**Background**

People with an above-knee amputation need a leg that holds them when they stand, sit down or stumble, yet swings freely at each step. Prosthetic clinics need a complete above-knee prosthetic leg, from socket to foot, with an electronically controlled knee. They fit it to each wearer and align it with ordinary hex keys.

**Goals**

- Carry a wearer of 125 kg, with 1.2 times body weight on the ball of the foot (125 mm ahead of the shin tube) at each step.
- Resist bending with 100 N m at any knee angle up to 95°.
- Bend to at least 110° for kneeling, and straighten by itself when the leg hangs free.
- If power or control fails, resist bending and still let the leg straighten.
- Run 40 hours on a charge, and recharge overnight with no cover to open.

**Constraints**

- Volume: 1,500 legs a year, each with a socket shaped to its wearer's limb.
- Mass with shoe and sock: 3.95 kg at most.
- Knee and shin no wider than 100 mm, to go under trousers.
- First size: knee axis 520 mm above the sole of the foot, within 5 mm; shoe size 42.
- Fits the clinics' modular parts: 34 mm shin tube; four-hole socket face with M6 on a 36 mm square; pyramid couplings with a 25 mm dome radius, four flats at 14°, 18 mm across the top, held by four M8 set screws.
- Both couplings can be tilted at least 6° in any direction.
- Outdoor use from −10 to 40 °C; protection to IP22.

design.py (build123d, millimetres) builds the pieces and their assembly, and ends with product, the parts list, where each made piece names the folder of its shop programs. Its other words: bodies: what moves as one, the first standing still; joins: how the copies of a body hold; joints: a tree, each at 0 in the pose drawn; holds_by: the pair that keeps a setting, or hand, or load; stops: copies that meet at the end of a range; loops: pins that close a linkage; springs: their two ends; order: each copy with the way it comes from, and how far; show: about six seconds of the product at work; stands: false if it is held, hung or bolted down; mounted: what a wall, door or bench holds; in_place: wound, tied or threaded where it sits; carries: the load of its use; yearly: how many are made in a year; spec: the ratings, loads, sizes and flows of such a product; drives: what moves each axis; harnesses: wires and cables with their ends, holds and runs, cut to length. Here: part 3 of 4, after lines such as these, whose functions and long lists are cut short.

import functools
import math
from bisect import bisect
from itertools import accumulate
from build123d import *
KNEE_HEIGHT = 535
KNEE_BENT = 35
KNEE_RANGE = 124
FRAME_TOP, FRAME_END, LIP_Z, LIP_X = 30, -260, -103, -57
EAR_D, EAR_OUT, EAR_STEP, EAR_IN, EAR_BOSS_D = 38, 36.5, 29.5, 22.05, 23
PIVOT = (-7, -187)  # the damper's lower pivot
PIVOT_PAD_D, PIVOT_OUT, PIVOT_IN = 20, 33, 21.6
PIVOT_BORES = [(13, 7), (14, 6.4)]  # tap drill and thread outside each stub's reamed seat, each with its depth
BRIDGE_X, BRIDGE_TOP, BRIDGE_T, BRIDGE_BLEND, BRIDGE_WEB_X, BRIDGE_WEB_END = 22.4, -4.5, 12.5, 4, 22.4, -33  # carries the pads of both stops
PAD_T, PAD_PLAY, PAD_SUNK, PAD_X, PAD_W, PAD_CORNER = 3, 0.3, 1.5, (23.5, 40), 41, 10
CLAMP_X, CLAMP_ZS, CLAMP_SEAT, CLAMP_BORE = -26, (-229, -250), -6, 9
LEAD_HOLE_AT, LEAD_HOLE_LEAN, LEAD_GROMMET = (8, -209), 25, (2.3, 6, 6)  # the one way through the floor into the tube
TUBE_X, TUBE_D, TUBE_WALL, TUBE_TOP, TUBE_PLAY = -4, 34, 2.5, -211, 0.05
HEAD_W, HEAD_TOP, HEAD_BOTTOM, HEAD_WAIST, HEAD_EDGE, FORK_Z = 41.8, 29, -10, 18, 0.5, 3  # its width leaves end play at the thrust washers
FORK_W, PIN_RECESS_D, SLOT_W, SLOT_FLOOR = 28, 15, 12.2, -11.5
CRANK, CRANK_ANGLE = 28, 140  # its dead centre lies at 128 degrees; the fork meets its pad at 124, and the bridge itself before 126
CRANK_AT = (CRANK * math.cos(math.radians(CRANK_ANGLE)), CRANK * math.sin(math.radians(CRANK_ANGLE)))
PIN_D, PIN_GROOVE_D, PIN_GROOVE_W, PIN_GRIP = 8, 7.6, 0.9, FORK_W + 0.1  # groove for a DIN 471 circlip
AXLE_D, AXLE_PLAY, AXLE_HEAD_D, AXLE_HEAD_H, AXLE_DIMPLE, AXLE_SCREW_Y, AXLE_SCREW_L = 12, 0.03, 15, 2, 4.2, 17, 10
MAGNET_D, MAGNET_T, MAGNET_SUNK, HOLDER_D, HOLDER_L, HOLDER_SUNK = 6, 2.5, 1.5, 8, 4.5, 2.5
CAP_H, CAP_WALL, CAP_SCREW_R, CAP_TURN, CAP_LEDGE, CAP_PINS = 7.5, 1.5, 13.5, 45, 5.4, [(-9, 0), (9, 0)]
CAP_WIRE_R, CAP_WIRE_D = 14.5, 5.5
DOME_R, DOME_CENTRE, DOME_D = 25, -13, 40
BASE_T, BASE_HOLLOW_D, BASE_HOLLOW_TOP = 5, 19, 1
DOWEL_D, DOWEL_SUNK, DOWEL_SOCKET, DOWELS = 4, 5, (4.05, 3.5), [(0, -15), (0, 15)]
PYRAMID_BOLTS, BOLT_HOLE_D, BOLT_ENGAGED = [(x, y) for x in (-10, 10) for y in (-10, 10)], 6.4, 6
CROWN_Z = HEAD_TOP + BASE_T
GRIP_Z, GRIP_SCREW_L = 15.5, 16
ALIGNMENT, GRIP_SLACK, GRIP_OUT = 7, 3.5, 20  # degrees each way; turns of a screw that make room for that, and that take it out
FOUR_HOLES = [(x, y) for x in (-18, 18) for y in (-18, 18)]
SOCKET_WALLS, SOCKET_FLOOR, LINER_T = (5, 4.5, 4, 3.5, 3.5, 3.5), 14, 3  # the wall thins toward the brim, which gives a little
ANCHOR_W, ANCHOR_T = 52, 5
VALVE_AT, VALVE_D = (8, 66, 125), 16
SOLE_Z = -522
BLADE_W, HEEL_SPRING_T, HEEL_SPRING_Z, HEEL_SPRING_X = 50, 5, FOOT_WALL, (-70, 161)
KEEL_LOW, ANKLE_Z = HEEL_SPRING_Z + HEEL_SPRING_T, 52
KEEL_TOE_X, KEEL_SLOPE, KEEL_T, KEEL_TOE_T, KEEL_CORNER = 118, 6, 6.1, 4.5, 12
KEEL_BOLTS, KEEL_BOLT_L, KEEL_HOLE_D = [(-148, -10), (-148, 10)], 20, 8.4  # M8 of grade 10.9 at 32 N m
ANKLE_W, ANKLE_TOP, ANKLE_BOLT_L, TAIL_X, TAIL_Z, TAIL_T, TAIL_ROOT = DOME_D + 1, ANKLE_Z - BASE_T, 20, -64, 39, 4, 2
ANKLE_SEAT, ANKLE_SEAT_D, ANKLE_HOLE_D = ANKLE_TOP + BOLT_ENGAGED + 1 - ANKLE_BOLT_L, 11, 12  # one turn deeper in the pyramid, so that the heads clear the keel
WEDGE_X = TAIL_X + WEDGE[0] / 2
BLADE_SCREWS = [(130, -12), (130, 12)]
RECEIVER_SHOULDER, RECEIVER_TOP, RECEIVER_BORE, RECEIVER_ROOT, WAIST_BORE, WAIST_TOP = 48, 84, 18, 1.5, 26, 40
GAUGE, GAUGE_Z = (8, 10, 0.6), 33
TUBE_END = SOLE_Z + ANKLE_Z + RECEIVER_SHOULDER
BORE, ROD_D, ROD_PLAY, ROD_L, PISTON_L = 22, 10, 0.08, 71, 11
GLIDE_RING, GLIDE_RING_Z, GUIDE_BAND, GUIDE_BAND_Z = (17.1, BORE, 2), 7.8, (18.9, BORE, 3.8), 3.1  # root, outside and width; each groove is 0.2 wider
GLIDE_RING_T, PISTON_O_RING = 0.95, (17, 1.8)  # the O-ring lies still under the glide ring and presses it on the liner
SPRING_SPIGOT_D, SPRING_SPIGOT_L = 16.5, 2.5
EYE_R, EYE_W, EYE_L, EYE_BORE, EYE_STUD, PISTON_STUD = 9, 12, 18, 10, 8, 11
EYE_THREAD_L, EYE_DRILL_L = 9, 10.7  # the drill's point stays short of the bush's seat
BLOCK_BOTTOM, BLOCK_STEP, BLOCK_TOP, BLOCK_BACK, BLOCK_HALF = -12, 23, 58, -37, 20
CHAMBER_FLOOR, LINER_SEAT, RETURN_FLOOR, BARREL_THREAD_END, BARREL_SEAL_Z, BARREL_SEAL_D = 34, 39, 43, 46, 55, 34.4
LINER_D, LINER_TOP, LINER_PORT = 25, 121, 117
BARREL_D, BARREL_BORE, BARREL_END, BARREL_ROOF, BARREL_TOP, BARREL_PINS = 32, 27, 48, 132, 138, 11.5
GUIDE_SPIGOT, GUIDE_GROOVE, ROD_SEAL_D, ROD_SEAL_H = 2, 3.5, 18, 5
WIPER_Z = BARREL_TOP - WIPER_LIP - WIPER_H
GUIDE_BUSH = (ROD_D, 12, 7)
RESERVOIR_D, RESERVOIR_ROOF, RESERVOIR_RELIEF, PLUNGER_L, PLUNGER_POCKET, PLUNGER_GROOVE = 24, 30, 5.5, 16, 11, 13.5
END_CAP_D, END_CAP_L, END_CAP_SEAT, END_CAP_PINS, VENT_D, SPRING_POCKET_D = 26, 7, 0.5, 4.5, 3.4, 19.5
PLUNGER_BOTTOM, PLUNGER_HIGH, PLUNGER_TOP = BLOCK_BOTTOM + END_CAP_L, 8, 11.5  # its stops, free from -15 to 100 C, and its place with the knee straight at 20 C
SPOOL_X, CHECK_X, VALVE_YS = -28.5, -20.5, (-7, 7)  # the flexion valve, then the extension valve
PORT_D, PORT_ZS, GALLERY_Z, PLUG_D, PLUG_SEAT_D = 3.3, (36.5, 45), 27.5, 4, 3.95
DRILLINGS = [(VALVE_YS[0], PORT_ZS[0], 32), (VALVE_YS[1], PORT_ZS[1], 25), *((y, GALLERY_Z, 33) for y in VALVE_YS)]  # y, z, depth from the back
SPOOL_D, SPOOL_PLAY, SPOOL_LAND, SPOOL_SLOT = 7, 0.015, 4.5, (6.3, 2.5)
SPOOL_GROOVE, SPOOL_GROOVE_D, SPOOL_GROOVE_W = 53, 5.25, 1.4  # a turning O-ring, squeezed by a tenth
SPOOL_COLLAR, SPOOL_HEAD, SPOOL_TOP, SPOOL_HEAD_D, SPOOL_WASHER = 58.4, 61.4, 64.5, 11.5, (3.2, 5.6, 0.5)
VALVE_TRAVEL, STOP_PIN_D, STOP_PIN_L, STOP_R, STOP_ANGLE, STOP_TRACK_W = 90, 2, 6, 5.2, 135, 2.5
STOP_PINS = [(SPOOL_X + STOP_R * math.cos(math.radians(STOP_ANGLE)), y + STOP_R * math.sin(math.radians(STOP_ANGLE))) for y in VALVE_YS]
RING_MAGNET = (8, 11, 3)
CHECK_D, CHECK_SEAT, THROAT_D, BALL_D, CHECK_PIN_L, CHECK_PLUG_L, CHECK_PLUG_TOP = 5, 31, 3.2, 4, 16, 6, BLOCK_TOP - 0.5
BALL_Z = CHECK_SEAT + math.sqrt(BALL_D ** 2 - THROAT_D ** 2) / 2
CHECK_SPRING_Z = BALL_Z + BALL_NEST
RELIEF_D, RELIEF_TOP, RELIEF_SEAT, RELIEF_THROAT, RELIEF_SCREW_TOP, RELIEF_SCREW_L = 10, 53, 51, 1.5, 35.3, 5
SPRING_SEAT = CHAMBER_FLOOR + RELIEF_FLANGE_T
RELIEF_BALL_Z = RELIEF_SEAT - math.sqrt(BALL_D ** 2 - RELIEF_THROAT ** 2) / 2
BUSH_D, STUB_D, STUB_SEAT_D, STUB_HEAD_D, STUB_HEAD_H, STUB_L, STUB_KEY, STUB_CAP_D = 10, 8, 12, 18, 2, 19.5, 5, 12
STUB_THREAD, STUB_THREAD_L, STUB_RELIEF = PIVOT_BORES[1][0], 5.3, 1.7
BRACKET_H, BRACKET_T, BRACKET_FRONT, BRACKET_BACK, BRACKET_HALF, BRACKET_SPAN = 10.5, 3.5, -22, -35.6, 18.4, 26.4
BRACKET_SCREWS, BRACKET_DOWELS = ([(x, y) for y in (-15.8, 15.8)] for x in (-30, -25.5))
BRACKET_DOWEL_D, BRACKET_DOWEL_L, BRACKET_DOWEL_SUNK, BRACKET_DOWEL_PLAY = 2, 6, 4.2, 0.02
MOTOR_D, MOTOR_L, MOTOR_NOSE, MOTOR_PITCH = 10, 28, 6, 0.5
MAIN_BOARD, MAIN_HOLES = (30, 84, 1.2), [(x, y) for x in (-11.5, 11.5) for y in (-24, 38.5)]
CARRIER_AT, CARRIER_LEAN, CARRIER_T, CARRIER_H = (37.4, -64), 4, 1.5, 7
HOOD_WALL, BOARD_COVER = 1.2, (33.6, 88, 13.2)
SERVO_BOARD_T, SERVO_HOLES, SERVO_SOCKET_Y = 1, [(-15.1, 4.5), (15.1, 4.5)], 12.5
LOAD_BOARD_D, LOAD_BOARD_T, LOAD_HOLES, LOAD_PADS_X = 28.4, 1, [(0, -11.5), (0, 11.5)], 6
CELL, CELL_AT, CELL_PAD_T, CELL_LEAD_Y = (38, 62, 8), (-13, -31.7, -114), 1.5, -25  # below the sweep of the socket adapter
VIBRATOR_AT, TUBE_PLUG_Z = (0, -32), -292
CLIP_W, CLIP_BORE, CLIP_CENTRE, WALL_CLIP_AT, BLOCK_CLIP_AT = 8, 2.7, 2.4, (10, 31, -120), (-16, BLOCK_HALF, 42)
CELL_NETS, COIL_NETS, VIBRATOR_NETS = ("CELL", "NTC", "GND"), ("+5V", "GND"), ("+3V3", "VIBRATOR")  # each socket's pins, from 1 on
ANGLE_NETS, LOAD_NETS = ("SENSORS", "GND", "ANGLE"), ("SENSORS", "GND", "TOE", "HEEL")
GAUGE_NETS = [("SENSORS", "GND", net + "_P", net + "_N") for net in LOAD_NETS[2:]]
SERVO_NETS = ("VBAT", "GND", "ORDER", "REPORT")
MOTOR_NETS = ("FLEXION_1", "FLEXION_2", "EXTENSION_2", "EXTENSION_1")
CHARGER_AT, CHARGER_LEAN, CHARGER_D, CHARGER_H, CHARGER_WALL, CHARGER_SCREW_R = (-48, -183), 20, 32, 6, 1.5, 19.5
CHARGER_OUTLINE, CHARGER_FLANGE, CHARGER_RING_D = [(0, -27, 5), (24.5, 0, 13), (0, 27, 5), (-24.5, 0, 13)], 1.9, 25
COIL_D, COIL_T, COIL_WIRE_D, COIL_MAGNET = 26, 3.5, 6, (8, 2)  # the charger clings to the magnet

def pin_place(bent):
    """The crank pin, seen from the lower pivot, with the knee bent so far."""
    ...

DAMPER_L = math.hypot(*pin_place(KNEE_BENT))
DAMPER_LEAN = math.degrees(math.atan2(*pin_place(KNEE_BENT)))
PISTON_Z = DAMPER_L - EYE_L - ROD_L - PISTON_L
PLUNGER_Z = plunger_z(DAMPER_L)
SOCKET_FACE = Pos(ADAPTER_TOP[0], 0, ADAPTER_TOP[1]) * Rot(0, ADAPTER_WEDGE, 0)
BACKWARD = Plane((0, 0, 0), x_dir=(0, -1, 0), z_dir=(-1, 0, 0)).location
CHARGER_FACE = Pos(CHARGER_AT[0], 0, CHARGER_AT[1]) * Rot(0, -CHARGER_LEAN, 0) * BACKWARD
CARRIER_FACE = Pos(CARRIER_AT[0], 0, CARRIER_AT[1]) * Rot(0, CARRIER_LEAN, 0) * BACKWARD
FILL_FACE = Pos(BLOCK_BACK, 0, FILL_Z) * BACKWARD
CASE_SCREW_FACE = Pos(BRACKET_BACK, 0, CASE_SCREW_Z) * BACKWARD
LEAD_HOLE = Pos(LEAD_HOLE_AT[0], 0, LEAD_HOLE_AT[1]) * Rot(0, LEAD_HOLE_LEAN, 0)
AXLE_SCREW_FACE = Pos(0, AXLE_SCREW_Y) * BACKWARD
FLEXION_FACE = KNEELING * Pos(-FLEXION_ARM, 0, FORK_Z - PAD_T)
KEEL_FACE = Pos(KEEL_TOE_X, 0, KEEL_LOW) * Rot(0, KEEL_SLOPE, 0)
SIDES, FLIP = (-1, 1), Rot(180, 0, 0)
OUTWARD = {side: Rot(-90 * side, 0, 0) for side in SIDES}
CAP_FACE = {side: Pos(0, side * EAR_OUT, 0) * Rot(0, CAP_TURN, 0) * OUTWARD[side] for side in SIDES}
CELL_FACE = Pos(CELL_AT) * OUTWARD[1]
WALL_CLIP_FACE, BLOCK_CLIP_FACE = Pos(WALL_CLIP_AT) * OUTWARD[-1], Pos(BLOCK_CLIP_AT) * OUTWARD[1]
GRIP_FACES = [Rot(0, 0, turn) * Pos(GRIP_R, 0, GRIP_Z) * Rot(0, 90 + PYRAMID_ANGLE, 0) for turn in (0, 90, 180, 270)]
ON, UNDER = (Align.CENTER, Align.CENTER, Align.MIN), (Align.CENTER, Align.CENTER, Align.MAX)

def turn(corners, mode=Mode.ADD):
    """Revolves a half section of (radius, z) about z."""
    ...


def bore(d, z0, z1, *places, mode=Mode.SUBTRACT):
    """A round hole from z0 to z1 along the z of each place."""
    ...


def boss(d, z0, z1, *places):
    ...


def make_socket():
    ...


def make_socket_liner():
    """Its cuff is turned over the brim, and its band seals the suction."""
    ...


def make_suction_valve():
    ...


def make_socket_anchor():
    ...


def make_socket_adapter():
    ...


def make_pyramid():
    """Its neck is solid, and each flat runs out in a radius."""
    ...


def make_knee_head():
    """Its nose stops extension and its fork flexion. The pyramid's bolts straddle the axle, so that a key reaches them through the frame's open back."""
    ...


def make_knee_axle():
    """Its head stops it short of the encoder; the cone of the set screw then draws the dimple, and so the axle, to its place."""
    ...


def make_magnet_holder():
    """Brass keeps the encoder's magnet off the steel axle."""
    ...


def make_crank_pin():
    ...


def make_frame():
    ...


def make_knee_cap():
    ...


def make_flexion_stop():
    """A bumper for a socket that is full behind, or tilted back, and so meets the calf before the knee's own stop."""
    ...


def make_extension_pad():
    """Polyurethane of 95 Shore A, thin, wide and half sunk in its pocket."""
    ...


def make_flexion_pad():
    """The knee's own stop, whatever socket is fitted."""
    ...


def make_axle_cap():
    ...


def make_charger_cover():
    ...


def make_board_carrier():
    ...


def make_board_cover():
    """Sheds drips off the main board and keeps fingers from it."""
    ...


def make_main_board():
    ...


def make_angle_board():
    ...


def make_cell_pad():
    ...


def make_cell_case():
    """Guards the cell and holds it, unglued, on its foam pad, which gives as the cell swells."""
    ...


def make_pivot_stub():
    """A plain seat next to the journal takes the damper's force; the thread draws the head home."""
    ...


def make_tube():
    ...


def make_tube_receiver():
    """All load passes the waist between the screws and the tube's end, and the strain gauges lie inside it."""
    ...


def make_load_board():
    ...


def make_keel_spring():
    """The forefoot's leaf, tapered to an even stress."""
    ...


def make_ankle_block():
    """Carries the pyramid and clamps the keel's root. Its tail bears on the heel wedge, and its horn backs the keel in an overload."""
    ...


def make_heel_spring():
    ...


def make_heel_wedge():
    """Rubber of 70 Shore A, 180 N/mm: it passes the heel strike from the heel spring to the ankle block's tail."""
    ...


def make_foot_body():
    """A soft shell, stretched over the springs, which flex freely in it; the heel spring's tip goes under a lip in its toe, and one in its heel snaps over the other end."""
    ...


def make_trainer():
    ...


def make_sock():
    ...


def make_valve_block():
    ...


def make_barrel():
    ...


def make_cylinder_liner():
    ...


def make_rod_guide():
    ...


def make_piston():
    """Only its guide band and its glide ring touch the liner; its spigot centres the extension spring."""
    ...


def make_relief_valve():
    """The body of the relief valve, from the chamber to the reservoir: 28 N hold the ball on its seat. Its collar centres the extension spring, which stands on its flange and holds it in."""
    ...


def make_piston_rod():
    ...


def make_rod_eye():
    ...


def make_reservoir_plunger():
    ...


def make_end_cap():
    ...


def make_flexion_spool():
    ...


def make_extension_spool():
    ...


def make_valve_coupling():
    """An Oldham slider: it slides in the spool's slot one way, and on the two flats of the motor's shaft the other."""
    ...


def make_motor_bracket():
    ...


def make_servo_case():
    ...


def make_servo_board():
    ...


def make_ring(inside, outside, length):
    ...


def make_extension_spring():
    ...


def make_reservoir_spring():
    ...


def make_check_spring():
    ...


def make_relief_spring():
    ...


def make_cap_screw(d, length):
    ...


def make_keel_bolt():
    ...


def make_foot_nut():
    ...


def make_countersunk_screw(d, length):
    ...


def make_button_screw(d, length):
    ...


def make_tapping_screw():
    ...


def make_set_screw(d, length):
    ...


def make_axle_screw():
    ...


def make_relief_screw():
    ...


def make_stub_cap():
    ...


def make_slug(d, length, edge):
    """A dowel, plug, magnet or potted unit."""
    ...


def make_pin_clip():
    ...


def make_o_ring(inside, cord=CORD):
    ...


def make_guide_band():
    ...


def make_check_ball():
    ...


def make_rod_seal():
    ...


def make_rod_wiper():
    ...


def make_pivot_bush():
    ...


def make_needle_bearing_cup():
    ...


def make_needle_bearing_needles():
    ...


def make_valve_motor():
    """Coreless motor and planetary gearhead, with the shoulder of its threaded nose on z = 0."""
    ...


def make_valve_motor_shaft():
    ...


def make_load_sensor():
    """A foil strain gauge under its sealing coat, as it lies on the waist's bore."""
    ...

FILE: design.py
def make_charging_coil():
    with BuildPart() as coil:
        boss(COIL_D, -COIL_T, 0)
        chamfer(coil.edges().filter_by(GeomType.CIRCLE), 0.3)
        bore(COIL_MAGNET[0] + 0.2, -COIL_MAGNET[1], 0)
    return coil.part


def make_cell():
    with BuildPart() as cell:
        Box(*CELL, align=ON)
        fillet(cell.edges().filter_by(Axis.Y), 3)
    return cell.part


def make_coil_grommet():
    with BuildPart() as grommet:
        turn([(1.75, -5), (COIL_WIRE_D / 2, -5, 0.6), (COIL_WIRE_D / 2, 0), (4.5, 0), (4.5, 0.8, 0.5), (1.75, 0.8)])
    return grommet.part


def make_cable_clip():
    with BuildPart() as clip:
        Box(CLIP_W, CLIP_W, 1, align=ON)
        fillet(clip.edges().filter_by(Axis.Z), 1.5)
        eye = Pos(0, 0, CLIP_CENTRE) * OUTWARD[1]
        boss(CLIP_BORE + 1.8, -2.5, 2.5, eye)
        bore(CLIP_BORE, -2.5, 2.5, eye)
        with Locations((0, 0, CLIP_CENTRE)):
            Box(0.8, CLIP_W, CLIP_W, align=ON, mode=Mode.SUBTRACT)
    return clip.part


# Where the links stand.
THIGH = Pos(0, 0, KNEE_HEIGHT)
SHIN = THIGH * Rot(0, KNEE_BENT, 0)
DAMPER = SHIN * Pos(PIVOT[0], 0, PIVOT[1]) * Rot(0, DAMPER_LEAN, 0)
FOOT = SHIN * Pos(TUBE_X, 0, SOLE_Z)
ANKLE = FOOT * Pos(0, 0, ANKLE_Z)
CROWN = THIGH * Pos(0, 0, CROWN_Z)
CRANK_PIN = THIGH * Pos(CRANK_AT[0], 0, CRANK_AT[1]) * OUTWARD[1]
MOTOR_FACE = DAMPER * Pos(0, 0, BLOCK_TOP + BRACKET_H)
MAIN_PLACE = SHIN * CARRIER_FACE * Pos(0, 0, CARRIER_H)
ANGLE_PLACE = SHIN * CAP_FACE[1] * Pos(0, 0, CAP_LEDGE) * FLIP
GAUGE_PLACES = [ANKLE * Rot(0, 0, angle) * Pos(0, 0, GAUGE_Z) for angle in (0, 180)]
COIL_PLACE = SHIN * CHARGER_FACE * Pos(0, 0, CHARGER_H - CHARGER_WALL)
CLIP_PLACES = SHIN * WALL_CLIP_FACE, DAMPER * BLOCK_CLIP_FACE
SERVO_PLACE = DAMPER * Pos(BRACKET_FRONT, 0, BLOCK_TOP) * Plane.YZ.location


def at(place, x=0, y=0, z=0):
    return [round(v, 4) for v in (place * Pos(x, y, z)).position]


def way(place, x=0, y=0, z=0):
    return [round(v, 5) for v in (place * Pos(x, y, z)).position - place.position]


def copies(name, count):
    return [f"{name}-{n + 1}" for n in range(count)]


def put(what, place, *moves):
    """A step of the order: the moves lead from the copy's seat outward, in the axes of place."""
    what = [what] if isinstance(what, str) else what
    if len(moves) > 1:
        return {"put": what, "path": [way(place, *move) for move in moves]}
    travel = math.hypot(*moves[0])
    return {"put": what, "from": way(place, *(v / travel for v in moves[0])), "travel": travel}


def thread(male, d, pitch, z0, z1, *places):
    return [{"male": male, "d": d, "pitch": pitch, "from": at(place, z=z0), "to": at(place, z=z1)} for place in places or [Pos()]]


def made(name, material, finish, **more):
    return {name: {"folder": name.lower().replace(" ", "_"), "material": material, "finish": finish, **more}}


def bought(name, sold_as, material, finish, grams, **more):
    return {name: {"bought": sold_as, "material": material, "finish": finish, "grams": grams, **more}}


if __name__ == "__main__":
    pyramid, dowel, grip_screw = make_pyramid(), make_slug(DOWEL_D, 8, 0.4), make_set_screw(8, GRIP_SCREW_L)
    assembly = Compound(children=[
        THIGH * make_socket(),  # Socket-1
        THIGH * make_socket_liner(),  # Socket liner-1
        THIGH * Pos(VALVE_AT) * OUTWARD[1] * make_suction_valve(),  # Suction valve-1
        THIGH * SOCKET_FACE * Pos(0, 0, SOCKET_FLOOR) * make_socket_anchor(),  # Socket anchor-1
        *[THIGH * SOCKET_FACE * Pos(x, y, SOCKET_FLOOR + ANCHOR_T) * make_countersunk_screw(6, 30) for x, y in FOUR_HOLES],  # Anchor screw
        THIGH * make_socket_adapter(),  # Socket adapter-1
        *[base * face * Pos(0, 0, GRIP_SCREW_L) * grip_screw for base in (CROWN, ANKLE) for face in GRIP_FACES],  # Alignment screw
        *[base * pyramid for base in (CROWN, ANKLE)],  # Pyramid
        *[THIGH * Pos(x, y, HEAD_BOTTOM) * FLIP * make_cap_screw(6, HEAD_TOP - HEAD_BOTTOM + BOLT_ENGAGED) for x, y in PYRAMID_BOLTS],  # Pyramid bolt
        *[FOOT * Pos(x, y, ANKLE_SEAT) * FLIP * make_cap_screw(6, ANKLE_BOLT_L) for x, y in PYRAMID_BOLTS],  # Ankle bolt
        *[base * Pos(x, y, -BASE_T - DOWEL_SUNK) * dowel for base in (CROWN, ANKLE) for x, y in DOWELS],  # Pyramid dowel
        THIGH * make_knee_head(),  # Knee head-1
        THIGH * OUTWARD[1] * make_knee_axle(),  # Knee axle-1
        THIGH * AXLE_SCREW_FACE * Pos(0, 0, AXLE_DIMPLE + 0.4 + AXLE_SCREW_L) * make_axle_screw(),  # Axle screw-1
        THIGH * OUTWARD[1] * Pos(0, 0, EAR_OUT - HOLDER_SUNK) * make_magnet_holder(),  # Magnet holder-1
        THIGH * OUTWARD[1] * Pos(0, 0, EAR_OUT - HOLDER_SUNK + HOLDER_L - MAGNET_SUNK) * make_slug(MAGNET_D, MAGNET_T, 0.2),  # Axle magnet-1
        *[THIGH * OUTWARD[side] * Pos(0, 0, HEAD_W / 2) * make_ring(AXLE_D + 0.2, 22, 1) for side in SIDES],  # Thrust washer
        *[THIGH * OUTWARD[side] * Pos(0, 0, EAR_IN + 0.2) * make_needle_bearing_needles() for side in SIDES],  # Bearing needles

        CRANK_PIN * Pos(0, 0, FORK_W / 2) * make_crank_pin(),  # Crank pin-1
        CRANK_PIN * Pos(0, 0, FORK_W / 2 - PIN_GRIP - PIN_GROOVE_W) * make_pin_clip(),  # Pin clip-1

        SHIN * make_frame(),  # Frame-1
        *[SHIN * OUTWARD[side] * Pos(0, 0, EAR_IN + 0.2) * make_needle_bearing_cup() for side in SIDES],  # Bearing cup
        *[SHIN * CAP_FACE[side] * make_axle_cap() for side in SIDES],  # Axle cap
        *[SHIN * CAP_FACE[side] * Pos(0, end * CAP_SCREW_R, CAP_H) * make_countersunk_screw(2.5, 12) for side in SIDES for end in SIDES],  # Cap screw
        SHIN * CAP_FACE[1] * Pos(CAP_WIRE_R, 0, EAR_STEP - EAR_OUT) * make_ring(3.5, CAP_WIRE_D, EAR_OUT - EAR_STEP),  # Ear grommet-1
        ANGLE_PLACE * make_angle_board(),  # Angle board-1
        SHIN * Pos(0, 0, FRAME_TOP) * make_knee_cap(),  # Knee cap-1
        SHIN * Pos(0, 0, BRIDGE_TOP - PAD_SUNK) * make_extension_pad(),  # Extension pad-1
        SHIN * FLEXION_FACE * make_flexion_pad(),  # Flexion pad-1
        SHIN * Pos(0, 0, LIP_Z) * make_flexion_stop(),  # Flexion stop-1
        SHIN * CARRIER_FACE * make_board_carrier(),  # Board carrier-1
        MAIN_PLACE * make_main_board(),  # Main board-1
        SHIN * CARRIER_FACE * Pos(0, 0, CARRIER_T) * make_board_cover(),  # Board cover-1
        *[SHIN * CARRIER_FACE * Pos(x, y, CARRIER_T + BOARD_COVER[2]) * make_tapping_screw() for x, y in MAIN_HOLES],  # Board screw
        SHIN * CELL_FACE * make_cell_pad(),  # Cell pad-1
        SHIN * CELL_FACE * Pos(0, 0, CELL_PAD_T) * make_cell(),  # Cell-1
        SHIN * CELL_FACE * make_cell_case(),  # Cell case-1
        SHIN * LEAD_HOLE * Pos(0, 0, -LEAD_GROMMET[2] / 2) * make_ring(*LEAD_GROMMET),  # Floor grommet-1
        SHIN * CARRIER_FACE * Pos(*VIBRATOR_AT, CARRIER_T) * make_slug(10, 2.7, 0.3),  # Vibrator-1
        *[face * make_cable_clip() for face in CLIP_PLACES],  # Cable clip
        SHIN * CHARGER_FACE * make_coil_grommet(),  # Coil grommet-1
        SHIN * CHARGER_FACE * make_charger_cover(),  # Charger cover-1
        COIL_PLACE * make_charging_coil(),  # Charging coil-1
        COIL_PLACE * FLIP * make_slug(*COIL_MAGNET, 0.2),  # Charger magnet-1
        *[SHIN * CHARGER_FACE * Pos(0, end * CHARGER_SCREW_R, CHARGER_FLANGE) * make_countersunk_screw(2.5, 6) for end in SIDES],  # Charger screw
        *[SHIN * Pos(PIVOT[0], side * PIVOT_OUT, PIVOT[1]) * OUTWARD[side] * make_pivot_stub() for side in SIDES],  # Pivot stub
        *[SHIN * Pos(PIVOT[0], side * (PIVOT_OUT + STUB_HEAD_H), PIVOT[1]) * OUTWARD[side] * make_stub_cap() for side in SIDES],  # Stub cap
        *[SHIN * Pos(CLAMP_X, CLAMP_SEAT, z) * OUTWARD[-1] * make_cap_screw(5, 16) for z in CLAMP_ZS],  # Clamp screw
        SHIN * Pos(TUBE_X, 0, TUBE_END) * make_tube(),  # Tube-1
        ANKLE * make_tube_receiver(),  # Tube receiver-1
        *[place * make_load_sensor() for place in GAUGE_PLACES],  # Load sensor
        ANKLE * Pos(0, 0, RECEIVER_TOP) * make_load_board(),  # Load board-1
        *[ANKLE * Pos(x, y, RECEIVER_TOP + LOAD_BOARD_T) * make_cap_screw(2, 5) for x, y in LOAD_HOLES],  # Load board screw
        FOOT * make_ankle_block(),  # Ankle block-1
        FOOT * KEEL_FACE * make_keel_spring(),  # Keel spring-1
        *[FOOT * KEEL_FACE * Pos(bolt) * FLIP * make_keel_bolt() for bolt in KEEL_BOLTS],  # Keel bolt
        FOOT * make_heel_spring(),  # Heel spring-1
        FOOT * Pos(WEDGE_X, 0, KEEL_LOW) * make_heel_wedge(),  # Heel wedge-1
        *[FOOT * Pos(x, y, HEEL_SPRING_Z) * FLIP * make_countersunk_screw(6, 18) for x, y in BLADE_SCREWS],  # Foot screw
        *[FOOT * Pos(x, y, KEEL_LOW + KEEL_TOE_T) * make_foot_nut() for x, y in BLADE_SCREWS],  # Foot nut
        FOOT * make_foot_body(),  # Foot body-1
        FOOT * make_sock(),  # Sock-1
        FOOT * make_trainer(),  # Trainer-1

        DAMPER * make_valve_block(),  # Valve block-1
        *[DAMPER * OUTWARD[side] * Pos(0, 0, BLOCK_HALF) * make_pivot_bush() for side in SIDES],  # Pivot bush
        *[DAMPER * Pos(BLOCK_BACK + PLUG_D, y, z) * BACKWARD * make_slug(PLUG_D, PLUG_D, 0.2) for y, z, _ in DRILLINGS],  # Gallery plug
        *[DAMPER * Pos(CHECK_X, y, BALL_Z) * make_check_ball() for y in VALVE_YS],  # Check ball
        *[DAMPER * Pos(CHECK_X, y, CHECK_SPRING_Z) * make_check_spring() for y in VALVE_YS],  # Check spring
        *[DAMPER * Pos(CHECK_X, y, BALL_Z + BALL_D / 2) * make_slug(2, CHECK_PIN_L, 0.2) for y in VALVE_YS],  # Check pin
        *[DAMPER * Pos(CHECK_X, y, CHECK_PLUG_TOP) * make_set_screw(6, CHECK_PLUG_L) for y in VALVE_YS],  # Check plug
        DAMPER * make_relief_valve(),  # Relief valve-1
        DAMPER * Pos(0, 0, RELIEF_BALL_Z) * make_check_ball(),  # Relief ball-1
        DAMPER * Pos(0, 0, RELIEF_SCREW_TOP) * make_relief_spring(),  # Relief spring-1
        DAMPER * Pos(0, 0, RELIEF_SCREW_TOP) * make_relief_screw(),  # Relief screw-1
        DAMPER * FILL_FACE * make_ring(5.2, 9, 1),  # Fill seal-1
        DAMPER * FILL_FACE * Pos(0, 0, 1) * make_button_screw(5, 6),  # Fill screw-1
        DAMPER * Pos(0, 0, PLUNGER_Z) * make_reservoir_plunger(),  # Reservoir plunger-1
        DAMPER * Pos(0, 0, PLUNGER_Z + PLUNGER_GROOVE) * make_o_ring(21.5),  # Plunger seal-1
        DAMPER * Pos(0, 0, BLOCK_BOTTOM + END_CAP_SEAT) * make_reservoir_spring(),  # Reservoir spring-1
        DAMPER * Pos(0, 0, BLOCK_BOTTOM) * make_end_cap(),  # End cap-1
        DAMPER * make_cylinder_liner(),  # Cylinder liner-1
        DAMPER * Pos(0, 0, SPRING_SEAT) * make_extension_spring(),  # Extension spring-1
        DAMPER * Pos(0, 0, LINER_TOP) * make_rod_guide(),  # Rod guide-1
        DAMPER * Pos(0, 0, LINER_TOP - GUIDE_SPIGOT) * make_ring(*GUIDE_BUSH),  # Guide bush-1
        DAMPER * Pos(0, 0, LINER_TOP + GUIDE_GROOVE) * make_o_ring(24),  # Guide seal-1
        DAMPER * Pos(0, 0, BARREL_ROOF) * FLIP * make_rod_seal(),  # Rod seal-1
        DAMPER * make_barrel(),  # Barrel-1
        DAMPER * Pos(0, 0, BARREL_SEAL_Z + 1) * make_o_ring(BARREL_D),  # Barrel seal-1
        DAMPER * Pos(0, 0, WIPER_Z) * make_rod_wiper(),  # Rod wiper-1
        DAMPER * Pos(0, 0, PISTON_Z) * make_piston(),  # Piston-1
        DAMPER * Pos(0, 0, PISTON_Z + GLIDE_RING_Z) * make_o_ring(*PISTON_O_RING),  # Piston seal-1
        DAMPER * Pos(0, 0, PISTON_Z + GLIDE_RING_Z - GLIDE_RING[2] / 2) * make_ring(BORE - 2 * GLIDE_RING_T, *GLIDE_RING[1:]),  # Glide ring-1
        DAMPER * Pos(0, 0, PISTON_Z + GUIDE_BAND_Z - GUIDE_BAND[2] / 2) * make_guide_band(),  # Guide band-1
        DAMPER * Pos(0, 0, PISTON_Z + PISTON_L) * make_piston_rod(),  # Piston rod-1
        DAMPER * Pos(0, 0, DAMPER_L) * make_rod_eye(),  # Rod eye-1
        CRANK_PIN * Pos(0, 0, -EYE_W / 2) * make_ring(PIN_D, EYE_BORE, EYE_W),  # Eye bush-1
        DAMPER * Pos(0, 0, BLOCK_TOP) * make_motor_bracket(),  # Motor bracket-1
        *[DAMPER * Pos(x, y, BLOCK_TOP - BRACKET_DOWEL_SUNK) * make_slug(BRACKET_DOWEL_D, BRACKET_DOWEL_L, 0.2) for x, y in BRACKET_DOWELS],  # Bracket dowel
        *[DAMPER * Pos(SPOOL_X, y, SPOOL_TOP - SPOOL_SLOT[1]) * make_valve_coupling() for y in VALVE_YS],  # Valve coupling
        *[MOTOR_FACE * Pos(SPOOL_X, y) * FLIP * make_valve_motor() for y in VALVE_YS],  # Valve motor
        *[MOTOR_FACE * Pos(SPOOL_X, y) * FLIP * make_valve_motor_shaft() for y in VALVE_YS],  # Valve motor shaft
        *[MOTOR_FACE * Pos(x, y, -STOP_PIN_L) * make_slug(STOP_PIN_D, STOP_PIN_L, 0.2) for x, y in STOP_PINS],  # Stop pin
        DAMPER * Pos(SPOOL_X, VALVE_YS[0]) * make_flexion_spool(),  # Flexion spool-1
        DAMPER * Pos(SPOOL_X, VALVE_YS[1]) * make_extension_spool(),  # Extension spool-1
        *[DAMPER * Pos(SPOOL_X, y, SPOOL_TOP) * make_ring(*SPOOL_WASHER) for y in VALVE_YS],  # Spool washer
        *[DAMPER * Pos(SPOOL_X, y, SPOOL_GROOVE) * make_o_ring(5, 1) for y in VALVE_YS],  # Spool seal
        *[DAMPER * Pos(SPOOL_X, y, SPOOL_COLLAR) * make_ring(*RING_MAGNET) for y in VALVE_YS],  # Spool magnet
        SERVO_PLACE * make_servo_board(),  # Servo board-1
        *[SERVO_PLACE * Pos(x, y, SERVO_BOARD_T) * make_cap_screw(2, 4) for x, y in SERVO_HOLES],  # Servo board screw
        DAMPER * Pos(0, 0, BLOCK_TOP) * make_servo_case(),  # Servo case-1
        DAMPER * Pos(0, 0, BLOCK_TOP) * CASE_SCREW_FACE * Pos(0, 0, HOOD_WALL + 0.05) * make_cap_screw(2, 4),  # Case screw-1
        *[MOTOR_FACE * Pos(x, y) * make_cap_screw(2.5, 16) for x, y in BRACKET_SCREWS],  # Bracket screw
    ])

ALLOY, TEMPERED, BRIGHT, VOLCANO = "aluminium 7075-T6", "alloy steel 42CrMo4", "anodised aluminium", "#645b58"
MOTOR = "coreless planetary gear motor 10 x 28, 64:1, 3 V, 200 rpm, ball bearings, nose M6 x 0.5, shaft with two flats"
BEARING = "drawn cup needle bearing HK1214-2RS, 12 x 16 x 14, sealed and greased"
VALVES, SPOOLS = ("flexion valve", "extension valve"), ["Flexion spool-1", "Extension spool-1"]
KNEE_DOWELS, ANKLE_DOWELS = copies("Pyramid dowel", 4)[:2], copies("Pyramid dowel", 4)[2:]
SHORTEST, LONGEST = math.hypot(*PIVOT) - CRANK, math.hypot(*pin_place(0))
OVERRUN = math.degrees((STOP_TRACK_W - STOP_PIN_D) / 2 / STOP_R)  # from each end of a valve's travel to its stop, where its angle sensor is zeroed
SWINGS = [math.degrees(math.atan2(*pin_place(bent))) - DAMPER_LEAN for bent in range(KNEE_RANGE + 1)]


def alignment(name, on, moves, base, n):
    """The nth pyramid rocks on its dome while its screws are slack. All four, tightened against each other, hold the setting;
    they also square the pyramid, so that the ball's turn about its axis is no setting"""
    screws = copies("Alignment screw", 8)[4 * n - 4:4 * n]
    return [*({"name": screw.lower(), "type": "screw", "on": on, "moves": screw.lower(), "at": at(base * face), "axis": way(base * face, z=1), "pitch": 1.25,
               "range": [0, 360 * GRIP_OUT], "comes_out": True} for screw, face in zip(screws, GRIP_FACES)),
            {"name": name, "type": "ball", "on": on, "moves": moves, "at": at(base, z=DOME_CENTRE), "axis": way(base, z=1), "range": [-ALIGNMENT, ALIGNMENT],
             "after": {screw.lower(): 360 * GRIP_SLACK for screw in screws}, "holds_by": [screws[0], f"Pyramid-{n}"]}]


def on_shin(*points):
    return [at(SHIN, *point) for point in points]


def glued(point, along):
    return {"by": "glue", "on": "Frame-1", "at": at(SHIN, *point), "along": way(SHIN, *along)}


def unit_leads(on, place, point, out, row):
    return {"on": on, "by": "lead", "at": at(place, *point), "out": way(place, *out), "row": way(place, *row), "pitch": 1.2}


def wires(nets, size, amps):
    """One wire a net, pin to pin."""
    colours = iter(("white", "yellow"))
    colour = lambda pin, net: "red" if pin == 1 else "black" if net == "GND" else next(colours)
    return [[net, f"main.{pin}", f"far.{pin}", f"{size} {colour(pin, net)}", amps if pin == 1 or net in ("GND", "VIBRATOR") else 0.001] for pin, net in enumerate(nets, 1)]


def lead(name, after, ref, far, nets, size, amps, via, holds, cover=None, **plug):
    """A harness from a socket of the main board to one unit; via lists lengths, points and holds."""
    run = {"via": ["main", *via, "far"], **({"cover": cover} if cover else {})}
    return {"name": name, "after": after, "ends": {"main": {"board": "Main board-1", "ref": ref, **plug}, "far": far}, "holds": holds, "runs": [run], "wires": wires(nets, size, amps)}


def tube_plug(out, mate):
    """One half of the plug pair that hangs in the tube."""
    return {"by": "M5 4", "at": at(SHIN, TUBE_X, 0, TUBE_PLUG_Z), "out": way(SHIN, z=out), "row": way(SHIN, y=1), "body": "pylon", "mates": mate}


# Rails. CELL: the cell, 3.7 V, 0.9 A at most; VBAT: the same behind a 1.5 A fuse. +3V3: a regulator on each of main and servo board, 0.12 A and 0.02 A.
# SENSORS: +3V3 behind a switch, 0.02 A, off while the leg sleeps. +5V: the charging coil, 0.25 A to the charger.
# Both valve motors (0.5 A stalled, started in turn) hang on the servo board's two bridges by the motor lead; that board hangs on J3 by the servo lead.
# It has a controller, a beeper and a 0.47 F reserve of its own: if supply or orders fail, it sets high flexion resistance and free extension, and sounds.
# VMOTOR: VBAT behind a diode, or 3.0 V from the reserve by a buck-boost converter. The main board orders high flexion resistance when the cell is down to 3.4 V.
# The angle board (J5) and the load board (J4) go to analogue inputs of the main controller; a transistor switches the vibrator (J6).
HARNESSES = [
    lead("Vibrator lead", "Main board-1", "J6", unit_leads("Vibrator-1", SHIN * CARRIER_FACE, (0, VIBRATOR_AT[1] - 5, CARRIER_T + 1.3), (0, -1, 0), (1, 0, 0)),
         VIBRATOR_NETS, "AWG32 PTFE", 0.07, [21, at(MAIN_PLACE, 4, -48, -1)], {}),
    lead("Cell lead", "@controller", "J1", unit_leads("Cell-1", SHIN * CELL_FACE, (CELL[0] / 2, CELL_LEAD_Y, CELL_PAD_T + CELL[2] / 2), (1, 0, 0), (0, 1, 0)),
         CELL_NETS, "AWG28 PTFE", 0.9, [60], {}),
    lead("Coil lead", "@charger", "J2", unit_leads("Charging coil-1", COIL_PLACE, (0, 0, -COIL_T), (0, 0, -1), (0, 1, 0)),
         COIL_NETS, "AWG28 PTFE", 0.25, [76, *on_shin((22, -25, -100), (14, -27, -145)), "wall", 80, *on_shin((-18, -27, -156), (-29, -24, -166), (-34, -12, -180))],
         {"wall": glued((2, -28.5, -152), (-1, 0, 0))}, fitted_in_place=True),
    lead("Angle lead", "@sensor cap", "J5", {"board": "Angle board-1", "ref": "J1", "out": [0, -1, 0]},
         ANGLE_NETS, "AWG30 PTFE", 0.01, [56, *on_shin((20, 24, -41), (7, 24, -25))], {}, "shrink", fitted_in_place=True),
    lead("Load sensor lead", "Floor grommet-1", "J4", tube_plug(1, "Tube lead.far"), LOAD_NETS, "AWG30 PTFE", 0.01, [30, "upper", 85, *on_shin((22, 2, -185)), "floor", 65],
         {"upper": glued((31.8, 5, -135), (-0.1, 0, -1)), "floor": {"by": "Floor grommet-1", "at": at(SHIN * LEAD_HOLE), "along": way(SHIN * LEAD_HOLE, z=-1)}},
         "shrink", fitted_in_place=True),
    # Its coils let the tube be drawn until the plug pair is in the fitter's hand.
    {"name": "Tube lead", "after": "Load board screw-2", "ends": {"main": {"board": "Load board-1", "ref": "J1"}, "far": {**tube_plug(-1, "Load sensor lead.far"), "after": "@pylon"}},
     "runs": [["main", 175, *[at(ANKLE * Rot(0, 0, 90 * n), 9, 0, RECEIVER_TOP + 20 + 4 * n) for n in range(10)], "far"]], "wires": wires(LOAD_NETS, "AWG30 PTFE", 0.01)},
    *[{"name": f"Gauge lead {n}", "after": "Load board-1",
       "ends": {"main": {"board": "Load board-1", "ref": f"J{n + 1}", "out": way(SHIN, z=-1)},
                "far": unit_leads(f"Load sensor-{n}", place, (WAIST_BORE / 2 - GAUGE[2], 0, 2), (-1, 0, 0), (0, 1, 0))},
       "runs": [["main", 60, "far"]], "wires": wires(nets, "AWG32 PTFE", 0.004)} for n, place, nets in zip((1, 2), GAUGE_PLACES, GAUGE_NETS)],
    lead("Servo lead", "@damper", "J3", {"board": "Servo board-1", "ref": "J1"}, SERVO_NETS, "AWG28 PTFE", 0.75,
         [60, *on_shin((24, 25, -80)), "wall", 80, *on_shin((8, 25, -150), (-6, 23, -162), (-20, 23, -158)), "block", 34],
         {name: {"by": clip, "at": at(face, z=CLIP_CENTRE), "along": way(face, y=1)} for name, clip, face in zip(("wall", "block"), copies("Cable clip", 2), CLIP_PLACES)}),
    {"name": "Motor lead", "after": "Servo board screw-2",
     "ends": {"board": {"board": "Servo board-1", "ref": "J2"},
              **{f"motor {n}": unit_leads(f"Valve motor-{n}", MOTOR_FACE, (SPOOL_X - 2, y, MOTOR_L), (0, 0, 1), (0, 1, 0)) for n, y in zip((1, 2), VALVE_YS)}},
     "runs": [["board", length, at(MOTOR_FACE, BRACKET_FRONT, 2 + y / 4, MOTOR_L + 1.5), f"motor {n}"] for n, y, length in zip((1, 2), VALVE_YS, (21, 18))],
     "wires": [[net, f"board.{pin}", end, f"AWG32 PTFE {colour}", 0.5]
               for pin, net, end, colour in zip((1, 2, 3, 4), MOTOR_NETS, ("motor 1.1", "motor 1.2", "motor 2.2", "motor 2.1"), ("red", "black", "black", "red"))]},
]

product = {
    "name": "Above-knee prosthetic leg with a hydraulic microprocessor knee",
    "yearly": 1500,
    "pieces": {
        **made("Socket", "PA12", "#171716 plastic"),
        **made("Socket anchor", "aluminium 6061-T6", BRIGHT),
        **made("Socket adapter", ALLOY, BRIGHT),
        **made("Pyramid", TEMPERED, "nickel"),
        **made("Knee head", ALLOY, BRIGHT),
        **made("Knee axle", "bearing steel 100Cr6", "chrome"),
        **made("Magnet holder", "brass C360", "brass"),
        **made("Crank pin", TEMPERED, "nickel"),
        **made("Frame", "aluminium A356", VOLCANO + " paint", threads=thread(False, STUB_THREAD, 1, PIVOT_OUT, PIVOT_OUT - PIVOT_BORES[1][1], *[Pos(PIVOT[0], 0, PIVOT[1]) * OUTWARD[side] for side in SIDES])),
        **made("Axle cap", "PC-ABS", "#57504d plastic"),
        **made("Knee cap", "PA6", VOLCANO + " plastic"),
        **made("Extension pad", "TPU", "black rubber"),
        **made("Flexion pad", "TPU", "black rubber"),
        **made("Flexion stop", "rubber NBR", "black rubber"),
        **made("Board carrier", "PC-ABS V0", "black plastic"),
        **made("Board cover", "PC-ABS V0", "black plastic"),
        **made("Cell case", "PC-ABS V0", "black plastic"),
        **made("Load board", "FR4", "green"),
        **made("Main board", "FR4", "green"),
        **made("Angle board", "FR4", "green"),
        **made("Servo board", "FR4", "green"),
        **made("Cell pad", "foam", "black foam"),
        **made("Charger cover", "PC-ABS", "#3b3836 plastic"),
        **made("Pivot stub", TEMPERED, "nickel", threads=thread(True, STUB_THREAD, 1, -STUB_RELIEF, -STUB_THREAD_L)),
        **made("Tube", ALLOY, BRIGHT),
        **made("Tube receiver", "titanium Ti-6Al-4V", "titanium"),
        **made("Ankle block", ALLOY, "black paint"),
        **made("Keel spring", TEMPERED, "black paint"),
        **made("Heel spring", ALLOY, "black paint"),
        **made("Heel wedge", "rubber NR", "black rubber"),
        **made("Foot body", "TPU", "#c9a184 plastic"),
        **made("Valve block", ALLOY, BRIGHT, threads=thread(False, BARREL_D, 1, BARREL_SEAL_Z, BARREL_THREAD_END) + thread(False, END_CAP_D, 1, BLOCK_BOTTOM, BLOCK_BOTTOM + END_CAP_L + 1.5)),
        **made("Barrel", ALLOY, BRIGHT, threads=thread(True, BARREL_D, 1, BARREL_END, BARREL_SEAL_Z)),
        **made("Cylinder liner", ALLOY, "dark grey anodised aluminium"),
        **made("Rod guide", ALLOY, BRIGHT),
        **made("Piston", "phosphor bronze", "bronze", threads=thread(False, 8, 1.25, PISTON_L, -SPRING_SPIGOT_L)),
        **made("Relief valve", TEMPERED, "steel"),
        **made("Piston rod", TEMPERED, "chrome", threads=thread(True, 8, 1.25, -2, -PISTON_STUD) + thread(True, 6, 1, ROD_L + 1.5, ROD_L + EYE_STUD)),
        **made("Rod eye", ALLOY, BRIGHT, threads=thread(False, 6, 1, -EYE_L, EYE_THREAD_L - EYE_L)),
        **made("Reservoir plunger", "acetal (POM)", "white plastic"),
        **made("End cap", ALLOY, BRIGHT, threads=thread(True, END_CAP_D, 1, 2, END_CAP_L)),
        **made("Flexion spool", TEMPERED, "steel"),
        **made("Extension spool", TEMPERED, "steel"),
        **made("Motor bracket", "aluminium 6061-T6", BRIGHT, threads=thread(False, MOTOR_NOSE, MOTOR_PITCH, BRACKET_H, BRACKET_H - BRACKET_T, *[Pos(SPOOL_X, y) for y in VALVE_YS])),
        **made("Valve coupling", "brass C360", "brass"),
        **made("Servo case", "PA6", "black plastic"),
        **made("Extension spring", "spring steel", "steel"),
        **made("Reservoir spring", "spring steel", "steel"),
        **made("Check spring", "spring steel", "steel"),
        **made("Relief spring", "spring steel", "steel"),
        **bought("Socket liner", "silicone suction liner with sealing band, above-knee, 3 mm", "silicone", "#77777a rubber", 415),
        **bought("Suction valve", "one-way socket valve 16", "PA6", "white plastic", 5),
        **bought("Sock", "ankle sock, size 42", "fabric", "#403d44 fabric", 25, prop=True),
        **bought("Trainer", "laced trainer, size 42", "fabric", "#161615 rubber", 420, prop=True),
        **bought("Thrust washer", "polymer thrust washer 12 x 22 x 1", "acetal (POM)", "dark grey plastic", 0.4),
        **bought("Bearing cup", BEARING, "case-hardened sheet steel", "bright steel", 4.5),
        **bought("Bearing needles", BEARING, "bearing steel 100Cr6", "bright steel", 2.07),
        **bought("Pivot bush", "flanged composite bush 8 x 10 x 7.5, flange 15", "mild steel strip with sintered bronze and PTFE lining", "tin-plated steel", 2.3),
        **bought("Eye bush", "wrapped composite bush 8 x 10 x 12", "mild steel strip with sintered bronze and PTFE lining", "tin-plated steel", 2.54),
        **bought("Guide bush", "wrapped composite bush 10 x 12 x 7", "mild steel strip with sintered bronze and PTFE lining", "tin-plated steel", 1.8),
        **bought("Glide ring", "piston glide ring 22 x 20.1 x 2, bronze-filled PTFE, 400 bar", "PTFE", "brown plastic", 0.4, flexible=True),  # stretched on over a cone, then sized
        **bought("Guide band", "piston guide band 22 x 18.9 x 4, split, bronze-filled PTFE", "PTFE", "brown plastic", 1.1, flexible=True),
        **bought("Pin clip", "shaft circlip DIN 471 8 x 0.8, groove 7.6 x 0.9", "spring steel", "blackened steel", 0.24, flexible=True),
        **bought("Relief screw", "hollow lock screw M6 x 5, hexagon socket 3 right through", "steel", "blackened steel", 0.7, threads=thread(True, 6, 1, 0, -RELIEF_SCREW_L)),
        **bought("Axle screw", "set screw with cone point ISO 4027 M4 x 10", "steel", "zinc steel", 0.7, threads=thread(True, 4, 0.7, 0, 1.6 - AXLE_SCREW_L)),
        **bought("Axle magnet", "encoder disc magnet 6 x 2.5, magnetised across, neodymium", "neodymium", "nickel", 0.5),
        **bought("Stub cap", "screw cover cap 12, for a hexagon socket 5", "LDPE", "#3b3836 plastic", 0.3),
        **bought("Floor grommet", "rubber sleeve grommet 6 x 2.3 x 6", "rubber", "black rubber", 0.2),
        **bought("Gallery plug", "expander sealing plug 4 x 4, 350 bar", "stainless steel 303", "stainless steel", 0.35),
        **bought("Check plug", "taper screw plug M6x1, steel, hexagon socket 3, with thread sealant", "steel", "zinc steel", 1, threads=thread(True, 6, 1, 0, -CHECK_PLUG_L)),
        **bought("Fill seal", "bonded seal M5, 9 x 1, steel ring with NBR lip", "steel", "zinc steel", 0.3),
        **bought("Spool washer", "PTFE thrust washer 3.2 x 5.6 x 0.5", "PTFE", "white plastic", 0.01),
        **bought("Ear grommet", "rubber sleeve grommet 5.5 x 3.5 x 7", "rubber", "black rubber", 0.1),
        **bought("Coil grommet", "rubber grommet for a 6 mm hole, 6 x 3.5, one flange", "rubber", "black rubber", 0.2),
        **bought("Rod seal", "hydraulic rod seal 10 x 18 x 5, polyurethane u-cup, 400 bar", "polyurethane rubber", "blue", 0.8),
        **bought("Rod wiper", "snap-in rod wiper 10 x 16 x 5, for a groove 2.6 wide", "rubber NBR", "black rubber", 0.6),
        **bought("Spool magnet", "ring magnet 11 x 8 x 3, magnetised across, bonded ferrite", "ferrite", "dark grey plastic", 0.5),
        **bought("Valve motor", MOTOR, "steel", "zinc steel", 11, threads=thread(True, MOTOR_NOSE, MOTOR_PITCH, 0, BRACKET_T)),
        **bought("Valve motor shaft", MOTOR, "steel", "steel", 1),
        **bought("Cell", "lithium polymer pouch cell 803860, 3.7 V, 2 Ah, with protection board, thermistor and leads", "foil pouch, lithium polymer", "silver foil", 36),
        **bought("Cable clip", "self-adhesive cable clip 2.7, base 8 x 8", "PA6", "black plastic", 0.2),
        **bought("Vibrator", "coin vibrator 10 x 2.7, 3 V, 70 mA, leads", "steel", "nickel", 1),
        **bought("Charging coil", "inductive charging receiver 26 x 3.5 with ferrite and rectifier, 5 V 0.5 A, leads", "ferrite and copper", "copper", 6),
        **bought("Load sensor", "foil strain gauge 8 x 10, full bridge 1 kohm, sealed, with leads", "polyimide foil", "#b9772a plastic", 0.1),
        **{name: {"bought": size} for name, size in {
            "Anchor screw": "ISO10642 M6x30", "Alignment screw": "ISO4026 M8x16", "Pyramid bolt": "ISO4762 M6x45", "Pyramid dowel": "ISO2338 4x8",
            "Ankle bolt": "ISO4762 M6x20", "Keel bolt": "ISO4017 M8x20", "Foot nut": "ISO7040 M6", "Bracket dowel": "ISO2338 2x6",
            "Charger magnet": "MAGNET 8x2", "Cap screw": "ISO10642 M2.5x12",
            "Board screw": "TAPPING 2.2x13", "Charger screw": "ISO10642 M2.5x6", "Clamp screw": "ISO4762 M5x16", "Foot screw": "ISO10642 M6x18",
            "Check ball": "BALL 4", "Check pin": "ISO2338 2x16", "Fill screw": "ISO7380 M5x6", "Relief ball": "BALL 4", "Stop pin": "ISO2338 2x6", "Case screw": "ISO4762 M2x4",
            "Servo board screw": "ISO4762 M2x4", "Bracket screw": "ISO4762 M2.5x16", "Load board screw": "ISO4762 M2x5", "Plunger seal": "ORING 21.5x1.5",
            "Piston seal": "ORING 17x1.8", "Guide seal": "ORING 24x1.5", "Barrel seal": "ORING 32x1.5", "Spool seal": "ORING 5x1"}.items()},
    },

    "bodies": {
        "thigh": ["Socket-1", "Socket adapter-1"],
        "head": ["Knee head-1", "Pyramid-1", *copies("Pyramid bolt", 4), *KNEE_DOWELS, "Knee axle-1", "Axle screw-1", "Magnet holder-1", "Axle magnet-1", "Crank pin-1", "Pin clip-1",
                 *copies("Thrust washer", 2), *copies("Bearing needles", 2)],  # pin and washers float, and the needles' cages turn half as far as the knee
        "shin": ["Frame-1", "Angle board-1", "Knee cap-1", "Extension pad-1", "Flexion pad-1", "Flexion stop-1", "Board carrier-1", "Main board-1", "Cell pad-1", "Cell-1", "Vibrator-1", "Charger cover-1",
                 "Board cover-1", "Cell case-1", "Charging coil-1", "Charger magnet-1", "Coil grommet-1", "Ear grommet-1", "Floor grommet-1", "Cable clip-1", *copies("Cap screw", 4), *copies("Board screw", 4),
                 *(copy for name in ("Bearing cup", "Axle cap", "Charger screw", "Pivot stub", "Stub cap", "Clamp screw") for copy in copies(name, 2))],
        "pylon": ["Tube-1", "Tube receiver-1", "Load board-1", *copies("Load sensor", 2), *copies("Load board screw", 2)],
        # Keel, heel spring, wedge and shell bend at each step; trainer and sock are pulled off before the foot is aligned
        "foot": ["Ankle block-1", "Keel spring-1", "Heel spring-1", "Heel wedge-1", "Foot body-1", "Sock-1", "Trainer-1", "Pyramid-2", *copies("Ankle bolt", 4), *ANKLE_DOWELS,
                 *(copy for name in ("Keel bolt", "Foot screw", "Foot nut") for copy in copies(name, 2))],
        **{screw.lower(): [screw] for screw in copies("Alignment screw", 8)},
        "damper": ["Valve block-1", "End cap-1", "Cylinder liner-1", "Extension spring-1", "Reservoir spring-1", "Rod guide-1", "Guide seal-1", "Rod seal-1", "Barrel-1",
                   "Barrel seal-1", "Rod wiper-1", "Motor bracket-1", "Servo board-1", "Servo case-1", "Cable clip-2", "Fill seal-1", "Fill screw-1", *copies("Gallery plug", 4),
                   "Relief valve-1", "Relief ball-1", "Relief spring-1", "Relief screw-1", "Guide bush-1", "Case screw-1",
                   *(copy for name in ("Pivot bush", "Check ball", "Check spring", "Check pin", "Check plug", "Valve motor", "Stop pin", "Servo board screw", "Bracket screw", "Bracket dowel") for copy in copies(name, 2))],
        "rod": ["Piston-1", "Piston seal-1", "Glide ring-1", "Guide band-1", "Piston rod-1", "Rod eye-1", "Eye bush-1"],
        "plunger": ["Reservoir plunger-1", "Plunger seal-1"],
        **{f"spool {n}": [spool, *(f"{name}-{n}" for name in ("Valve motor shaft", "Valve coupling", "Spool washer", "Spool seal", "Spool magnet"))] for n, spool in enumerate(SPOOLS, 1)},
    },
    "joins": [
        ["Socket liner-1", "Socket-1", "rests"],  # worn, it is rolled onto the limb and held in the socket by suction
        ["Suction valve-1", "Socket-1", "glue"], ["Socket anchor-1", "Socket-1", "glue"],  # sealant, also under the anchor's screw heads, keeps the socket airtight
        ["Axle magnet-1", "Magnet holder-1", "glue"], ["Magnet holder-1", "Knee axle-1", "glue"],
        *[[copy, "Knee head-1", "press"] for copy in KNEE_DOWELS], *[[copy, "Ankle block-1", "press"] for copy in ANKLE_DOWELS],
        *[[copy, "Frame-1", "press"] for copy in copies("Bearing cup", 2)],
        *[[copy, "Frame-1", "glue"] for copy in ("Knee cap-1", "Flexion stop-1", "Board carrier-1", "Cell pad-1", "Cell case-1", "Cable clip-1", "Ear grommet-1", "Floor grommet-1", "Extension pad-1", "Flexion pad-1")],
        ["Charger magnet-1", "Charging coil-1", "glue"], ["Vibrator-1", "Board carrier-1", "glue"], ["Angle board-1", "Axle cap-2", "glue"], ["Charging coil-1", "Charger cover-1", "glue"],
        ["Cable clip-2", "Valve block-1", "glue"], ["Tube receiver-1", "Tube-1", "glue"], *[[copy, "Tube receiver-1", "glue"] for copy in copies("Load sensor", 2)],
        ["Heel wedge-1", "Ankle block-1", "glue"], ["Foot body-1", "Heel spring-1", "snap"],
        ["Relief valve-1", "Valve block-1", "press"], ["Guide bush-1", "Rod guide-1", "press"], ["Servo case-1", "Valve block-1", "glue"],  # sealant, on its rim and round the barrel
        *[[copy, "Motor bracket-1", "press"] for copy in copies("Stop pin", 2)], *[[f"Stub cap-{n}", f"Pivot stub-{n}", "press"] for n in (1, 2)],
        *[[copy, "Valve block-1", "press"] for copy in copies("Pivot bush", 2) + copies("Bracket dowel", 2)],
        *[[copy, "Valve block-1", "press"] for copy in copies("Gallery plug", 4)],  # each slips in, and its ball then spreads its ribbed sleeve into the wall
        ["Rod wiper-1", "Barrel-1", "snap"], ["Eye bush-1", "Rod eye-1", "press"], *[[f"Spool magnet-{n}", spool, "glue"] for n, spool in enumerate(SPOOLS, 1)],
        # Anaerobic adhesive locks these, and seals piston and liner. Every screw in metal but the clamp and fill screws has threadlocker too, unlisted
        ["Piston-1", "Piston rod-1", "glue"], ["Rod eye-1", "Piston rod-1", "glue"], ["Cylinder liner-1", "Valve block-1", "glue"], ["End cap-1", "Valve block-1", "glue"],
        *[[copy, "Frame-1", "glue"] for copy in copies("Pivot stub", 2)],
    ],
    "joints": [
        *alignment("socket alignment", "thigh", "head", CROWN, 1),
        # The wearer's thigh swings the knee and the oil brakes or holds it; left alone, it straightens
        {"name": "knee", "type": "hinge", "on": "head", "moves": "shin", "at": at(THIGH), "axis": [0, 1, 0], "range": [-KNEE_BENT, KNEE_RANGE - KNEE_BENT], "holds_by": "load"},
        # The slit neck clamps the tube. Nothing stops its turn, but it is set within 15 degrees, and the sensor's lead bears no endless turning
        {"name": "toe-out", "type": "hinge", "on": "shin", "moves": "pylon", "at": at(SHIN, TUBE_X, 0, FRAME_END), "axis": way(SHIN, z=1), "holds_by": ["Tube-1", "Frame-1"]},
        *alignment("foot alignment", "pylon", "foot", ANKLE, 2),
        {"name": "damper pivot", "type": "hinge", "on": "shin", "moves": "damper", "at": at(DAMPER), "axis": [0, 1, 0], "range": [min(SWINGS), max(SWINGS)]},
        {"name": "piston", "type": "slide", "on": "damper", "moves": "rod", "at": at(DAMPER, z=PISTON_Z), "axis": way(DAMPER, z=1), "range": [SHORTEST - DAMPER_L, LONGEST - DAMPER_L]},
        {"name": "reservoir", "type": "slide", "on": "damper", "moves": "plunger", "at": at(DAMPER, z=PLUNGER_Z), "axis": way(DAMPER, z=1),
         "range": [PLUNGER_BOTTOM - PLUNGER_Z, PLUNGER_TOP - PLUNGER_Z], "holds_by": "load"},
        *[{"name": name, "type": "hinge", "on": "damper", "moves": f"spool {n}", "at": at(MOTOR_FACE, SPOOL_X, y), "axis": way(DAMPER, z=1), "range": [-OVERRUN, VALVE_TRAVEL + OVERRUN]}
          for n, name, y in zip((1, 2), VALVES, VALVE_YS)],
    ],
    "loops": [{"between": ["rod", "head"], "at": at(CRANK_PIN), "axis": [0, 1, 0]}],
    "stops": [{"joint": "knee", "at": -KNEE_BENT, "between": ["Knee head-1", "Extension pad-1"]},
              {"joint": "knee", "at": KNEE_RANGE - KNEE_BENT, "between": ["Knee head-1", "Flexion pad-1"]},
              {"joint": "reservoir", "at": PLUNGER_BOTTOM - PLUNGER_Z, "between": ["Reservoir plunger-1", "End cap-1"]},
              {"joint": "reservoir", "at": PLUNGER_TOP - PLUNGER_Z, "between": ["Reservoir plunger-1", "Valve block-1"]},
              *[{"joint": name, "at": end, "between": [spool, pin]} for name, spool, pin in zip(VALVES, SPOOLS, copies("Stop pin", 2)) for end in (-OVERRUN, VALVE_TRAVEL + OVERRUN)]],
    "springs": [{"copy": "Extension spring-1", "from": ["damper", at(DAMPER, z=SPRING_SEAT)], "to": ["rod", at(DAMPER, z=PISTON_Z)]},
                {"copy": "Reservoir spring-1", "from": ["damper", at(DAMPER, z=BLOCK_BOTTOM + END_CAP_SEAT)], "to": ["plunger", at(DAMPER, z=PLUNGER_Z + PLUNGER_POCKET)]}],
    # The wearer swings the knee; the controller moves only the two valves.
    "drives": [{"joint": name, "by": [f"Valve motor-{n}", f"Valve motor shaft-{n}"], "rated": 0.02, "peak": 0.06, "speed": 1200} for n, name in zip((1, 2), VALVES)],
    "harnesses": HARNESSES,
    "order": [
        {"group": "servo", "steps": [
            {"put": ["Motor bracket-1"]},
            put(copies("Stop pin", 2), DAMPER, (0, 0, 10)),
            *[put([f"Valve motor-{n}", f"Valve motor shaft-{n}"], DAMPER, (0, 0, 20)) for n in (1, 2)],
            put(copies("Spool washer", 2), DAMPER, (0, 0, -15)),
            put(copies("Valve coupling", 2), DAMPER, (0, 0, -15)),
            put(SPOOLS, DAMPER, (0, 0, -15)),
            put(copies("Spool magnet", 2), DAMPER, (0, 0, -35)),
            put(copies("Spool seal", 2), DAMPER, (0, 0, -30)),
            put("Servo board-1", DAMPER, (10, 0, 0)),
            put(copies("Servo board screw", 2), DAMPER, (10, 0, 0))]},
        {"group": "plunger", "steps": [{"put": ["Reservoir plunger-1"]}, put("Plunger seal-1", DAMPER, (0, 0, 15))]},
        {"group": "piston", "steps": [{"put": ["Piston-1"]}, put("Guide band-1", DAMPER, (0, 0, -15)), *[put(what, DAMPER, (0, 0, 20)) for what in ("Piston seal-1", "Glide ring-1", "Piston rod-1")]]},
        {"group": "cylinder", "steps": [{"put": ["Cylinder liner-1"]}, put("@piston", DAMPER, (0, 0, -150))]},
        # The screw is set on the test bench and locked.
        {"group": "relief", "steps": [{"put": ["Relief valve-1"]}, *[put(what, DAMPER, (0, 0, -30)) for what in ("Relief ball-1", "Relief spring-1", "Relief screw-1")]]},
        {"group": "guide", "steps": [{"put": ["Rod guide-1"]}, *[put(what, DAMPER, (0, 0, 20)) for what in ("Guide bush-1", "Guide seal-1", "Rod seal-1")]]},
        {"group": "barrel", "steps": [{"put": ["Barrel-1"]}, put("Barrel seal-1", DAMPER, (0, 0, -15)), put("Rod wiper-1", DAMPER, (0, 0, 15))]},
        {"group": "eye", "steps": [{"put": ["Rod eye-1"]}, put("Eye bush-1", DAMPER, (0, 20, 0))]},
        {"group": "damper", "steps": [
            {"put": ["Valve block-1"]},
            put(copies("Gallery plug", 4), DAMPER, (-10, 0, 0)),
            put("Cable clip-2", DAMPER, (0, 10, 0)),
            *[put(f"Pivot bush-{n}", DAMPER, (0, 15 * side, 0)) for n, side in zip((1, 2), SIDES)],
            *[put(what, DAMPER, (0, 0, -50)) for what in ("@plunger", "Reservoir spring-1", "End cap-1")],
            *[put(copies(name, 2), DAMPER, (0, 0, 35)) for name in ("Check ball", "Check spring", "Check pin", "Check plug", "Bracket dowel")],
            *[put(what, DAMPER, (0, 0, 130)) for what in ("@relief", "Extension spring-1", "@cylinder", "@guide", "@barrel", "@eye",
                                                          "@servo", copies("Bracket screw", 2), "Servo case-1")],
            # Now it is filled with 35 ml of VG 15 oil under vacuum, both valves open; the oil is no piece
            *[put(what, DAMPER, (-15, 0, 0)) for what in ("Fill seal-1", "Fill screw-1", "Case screw-1")]]},
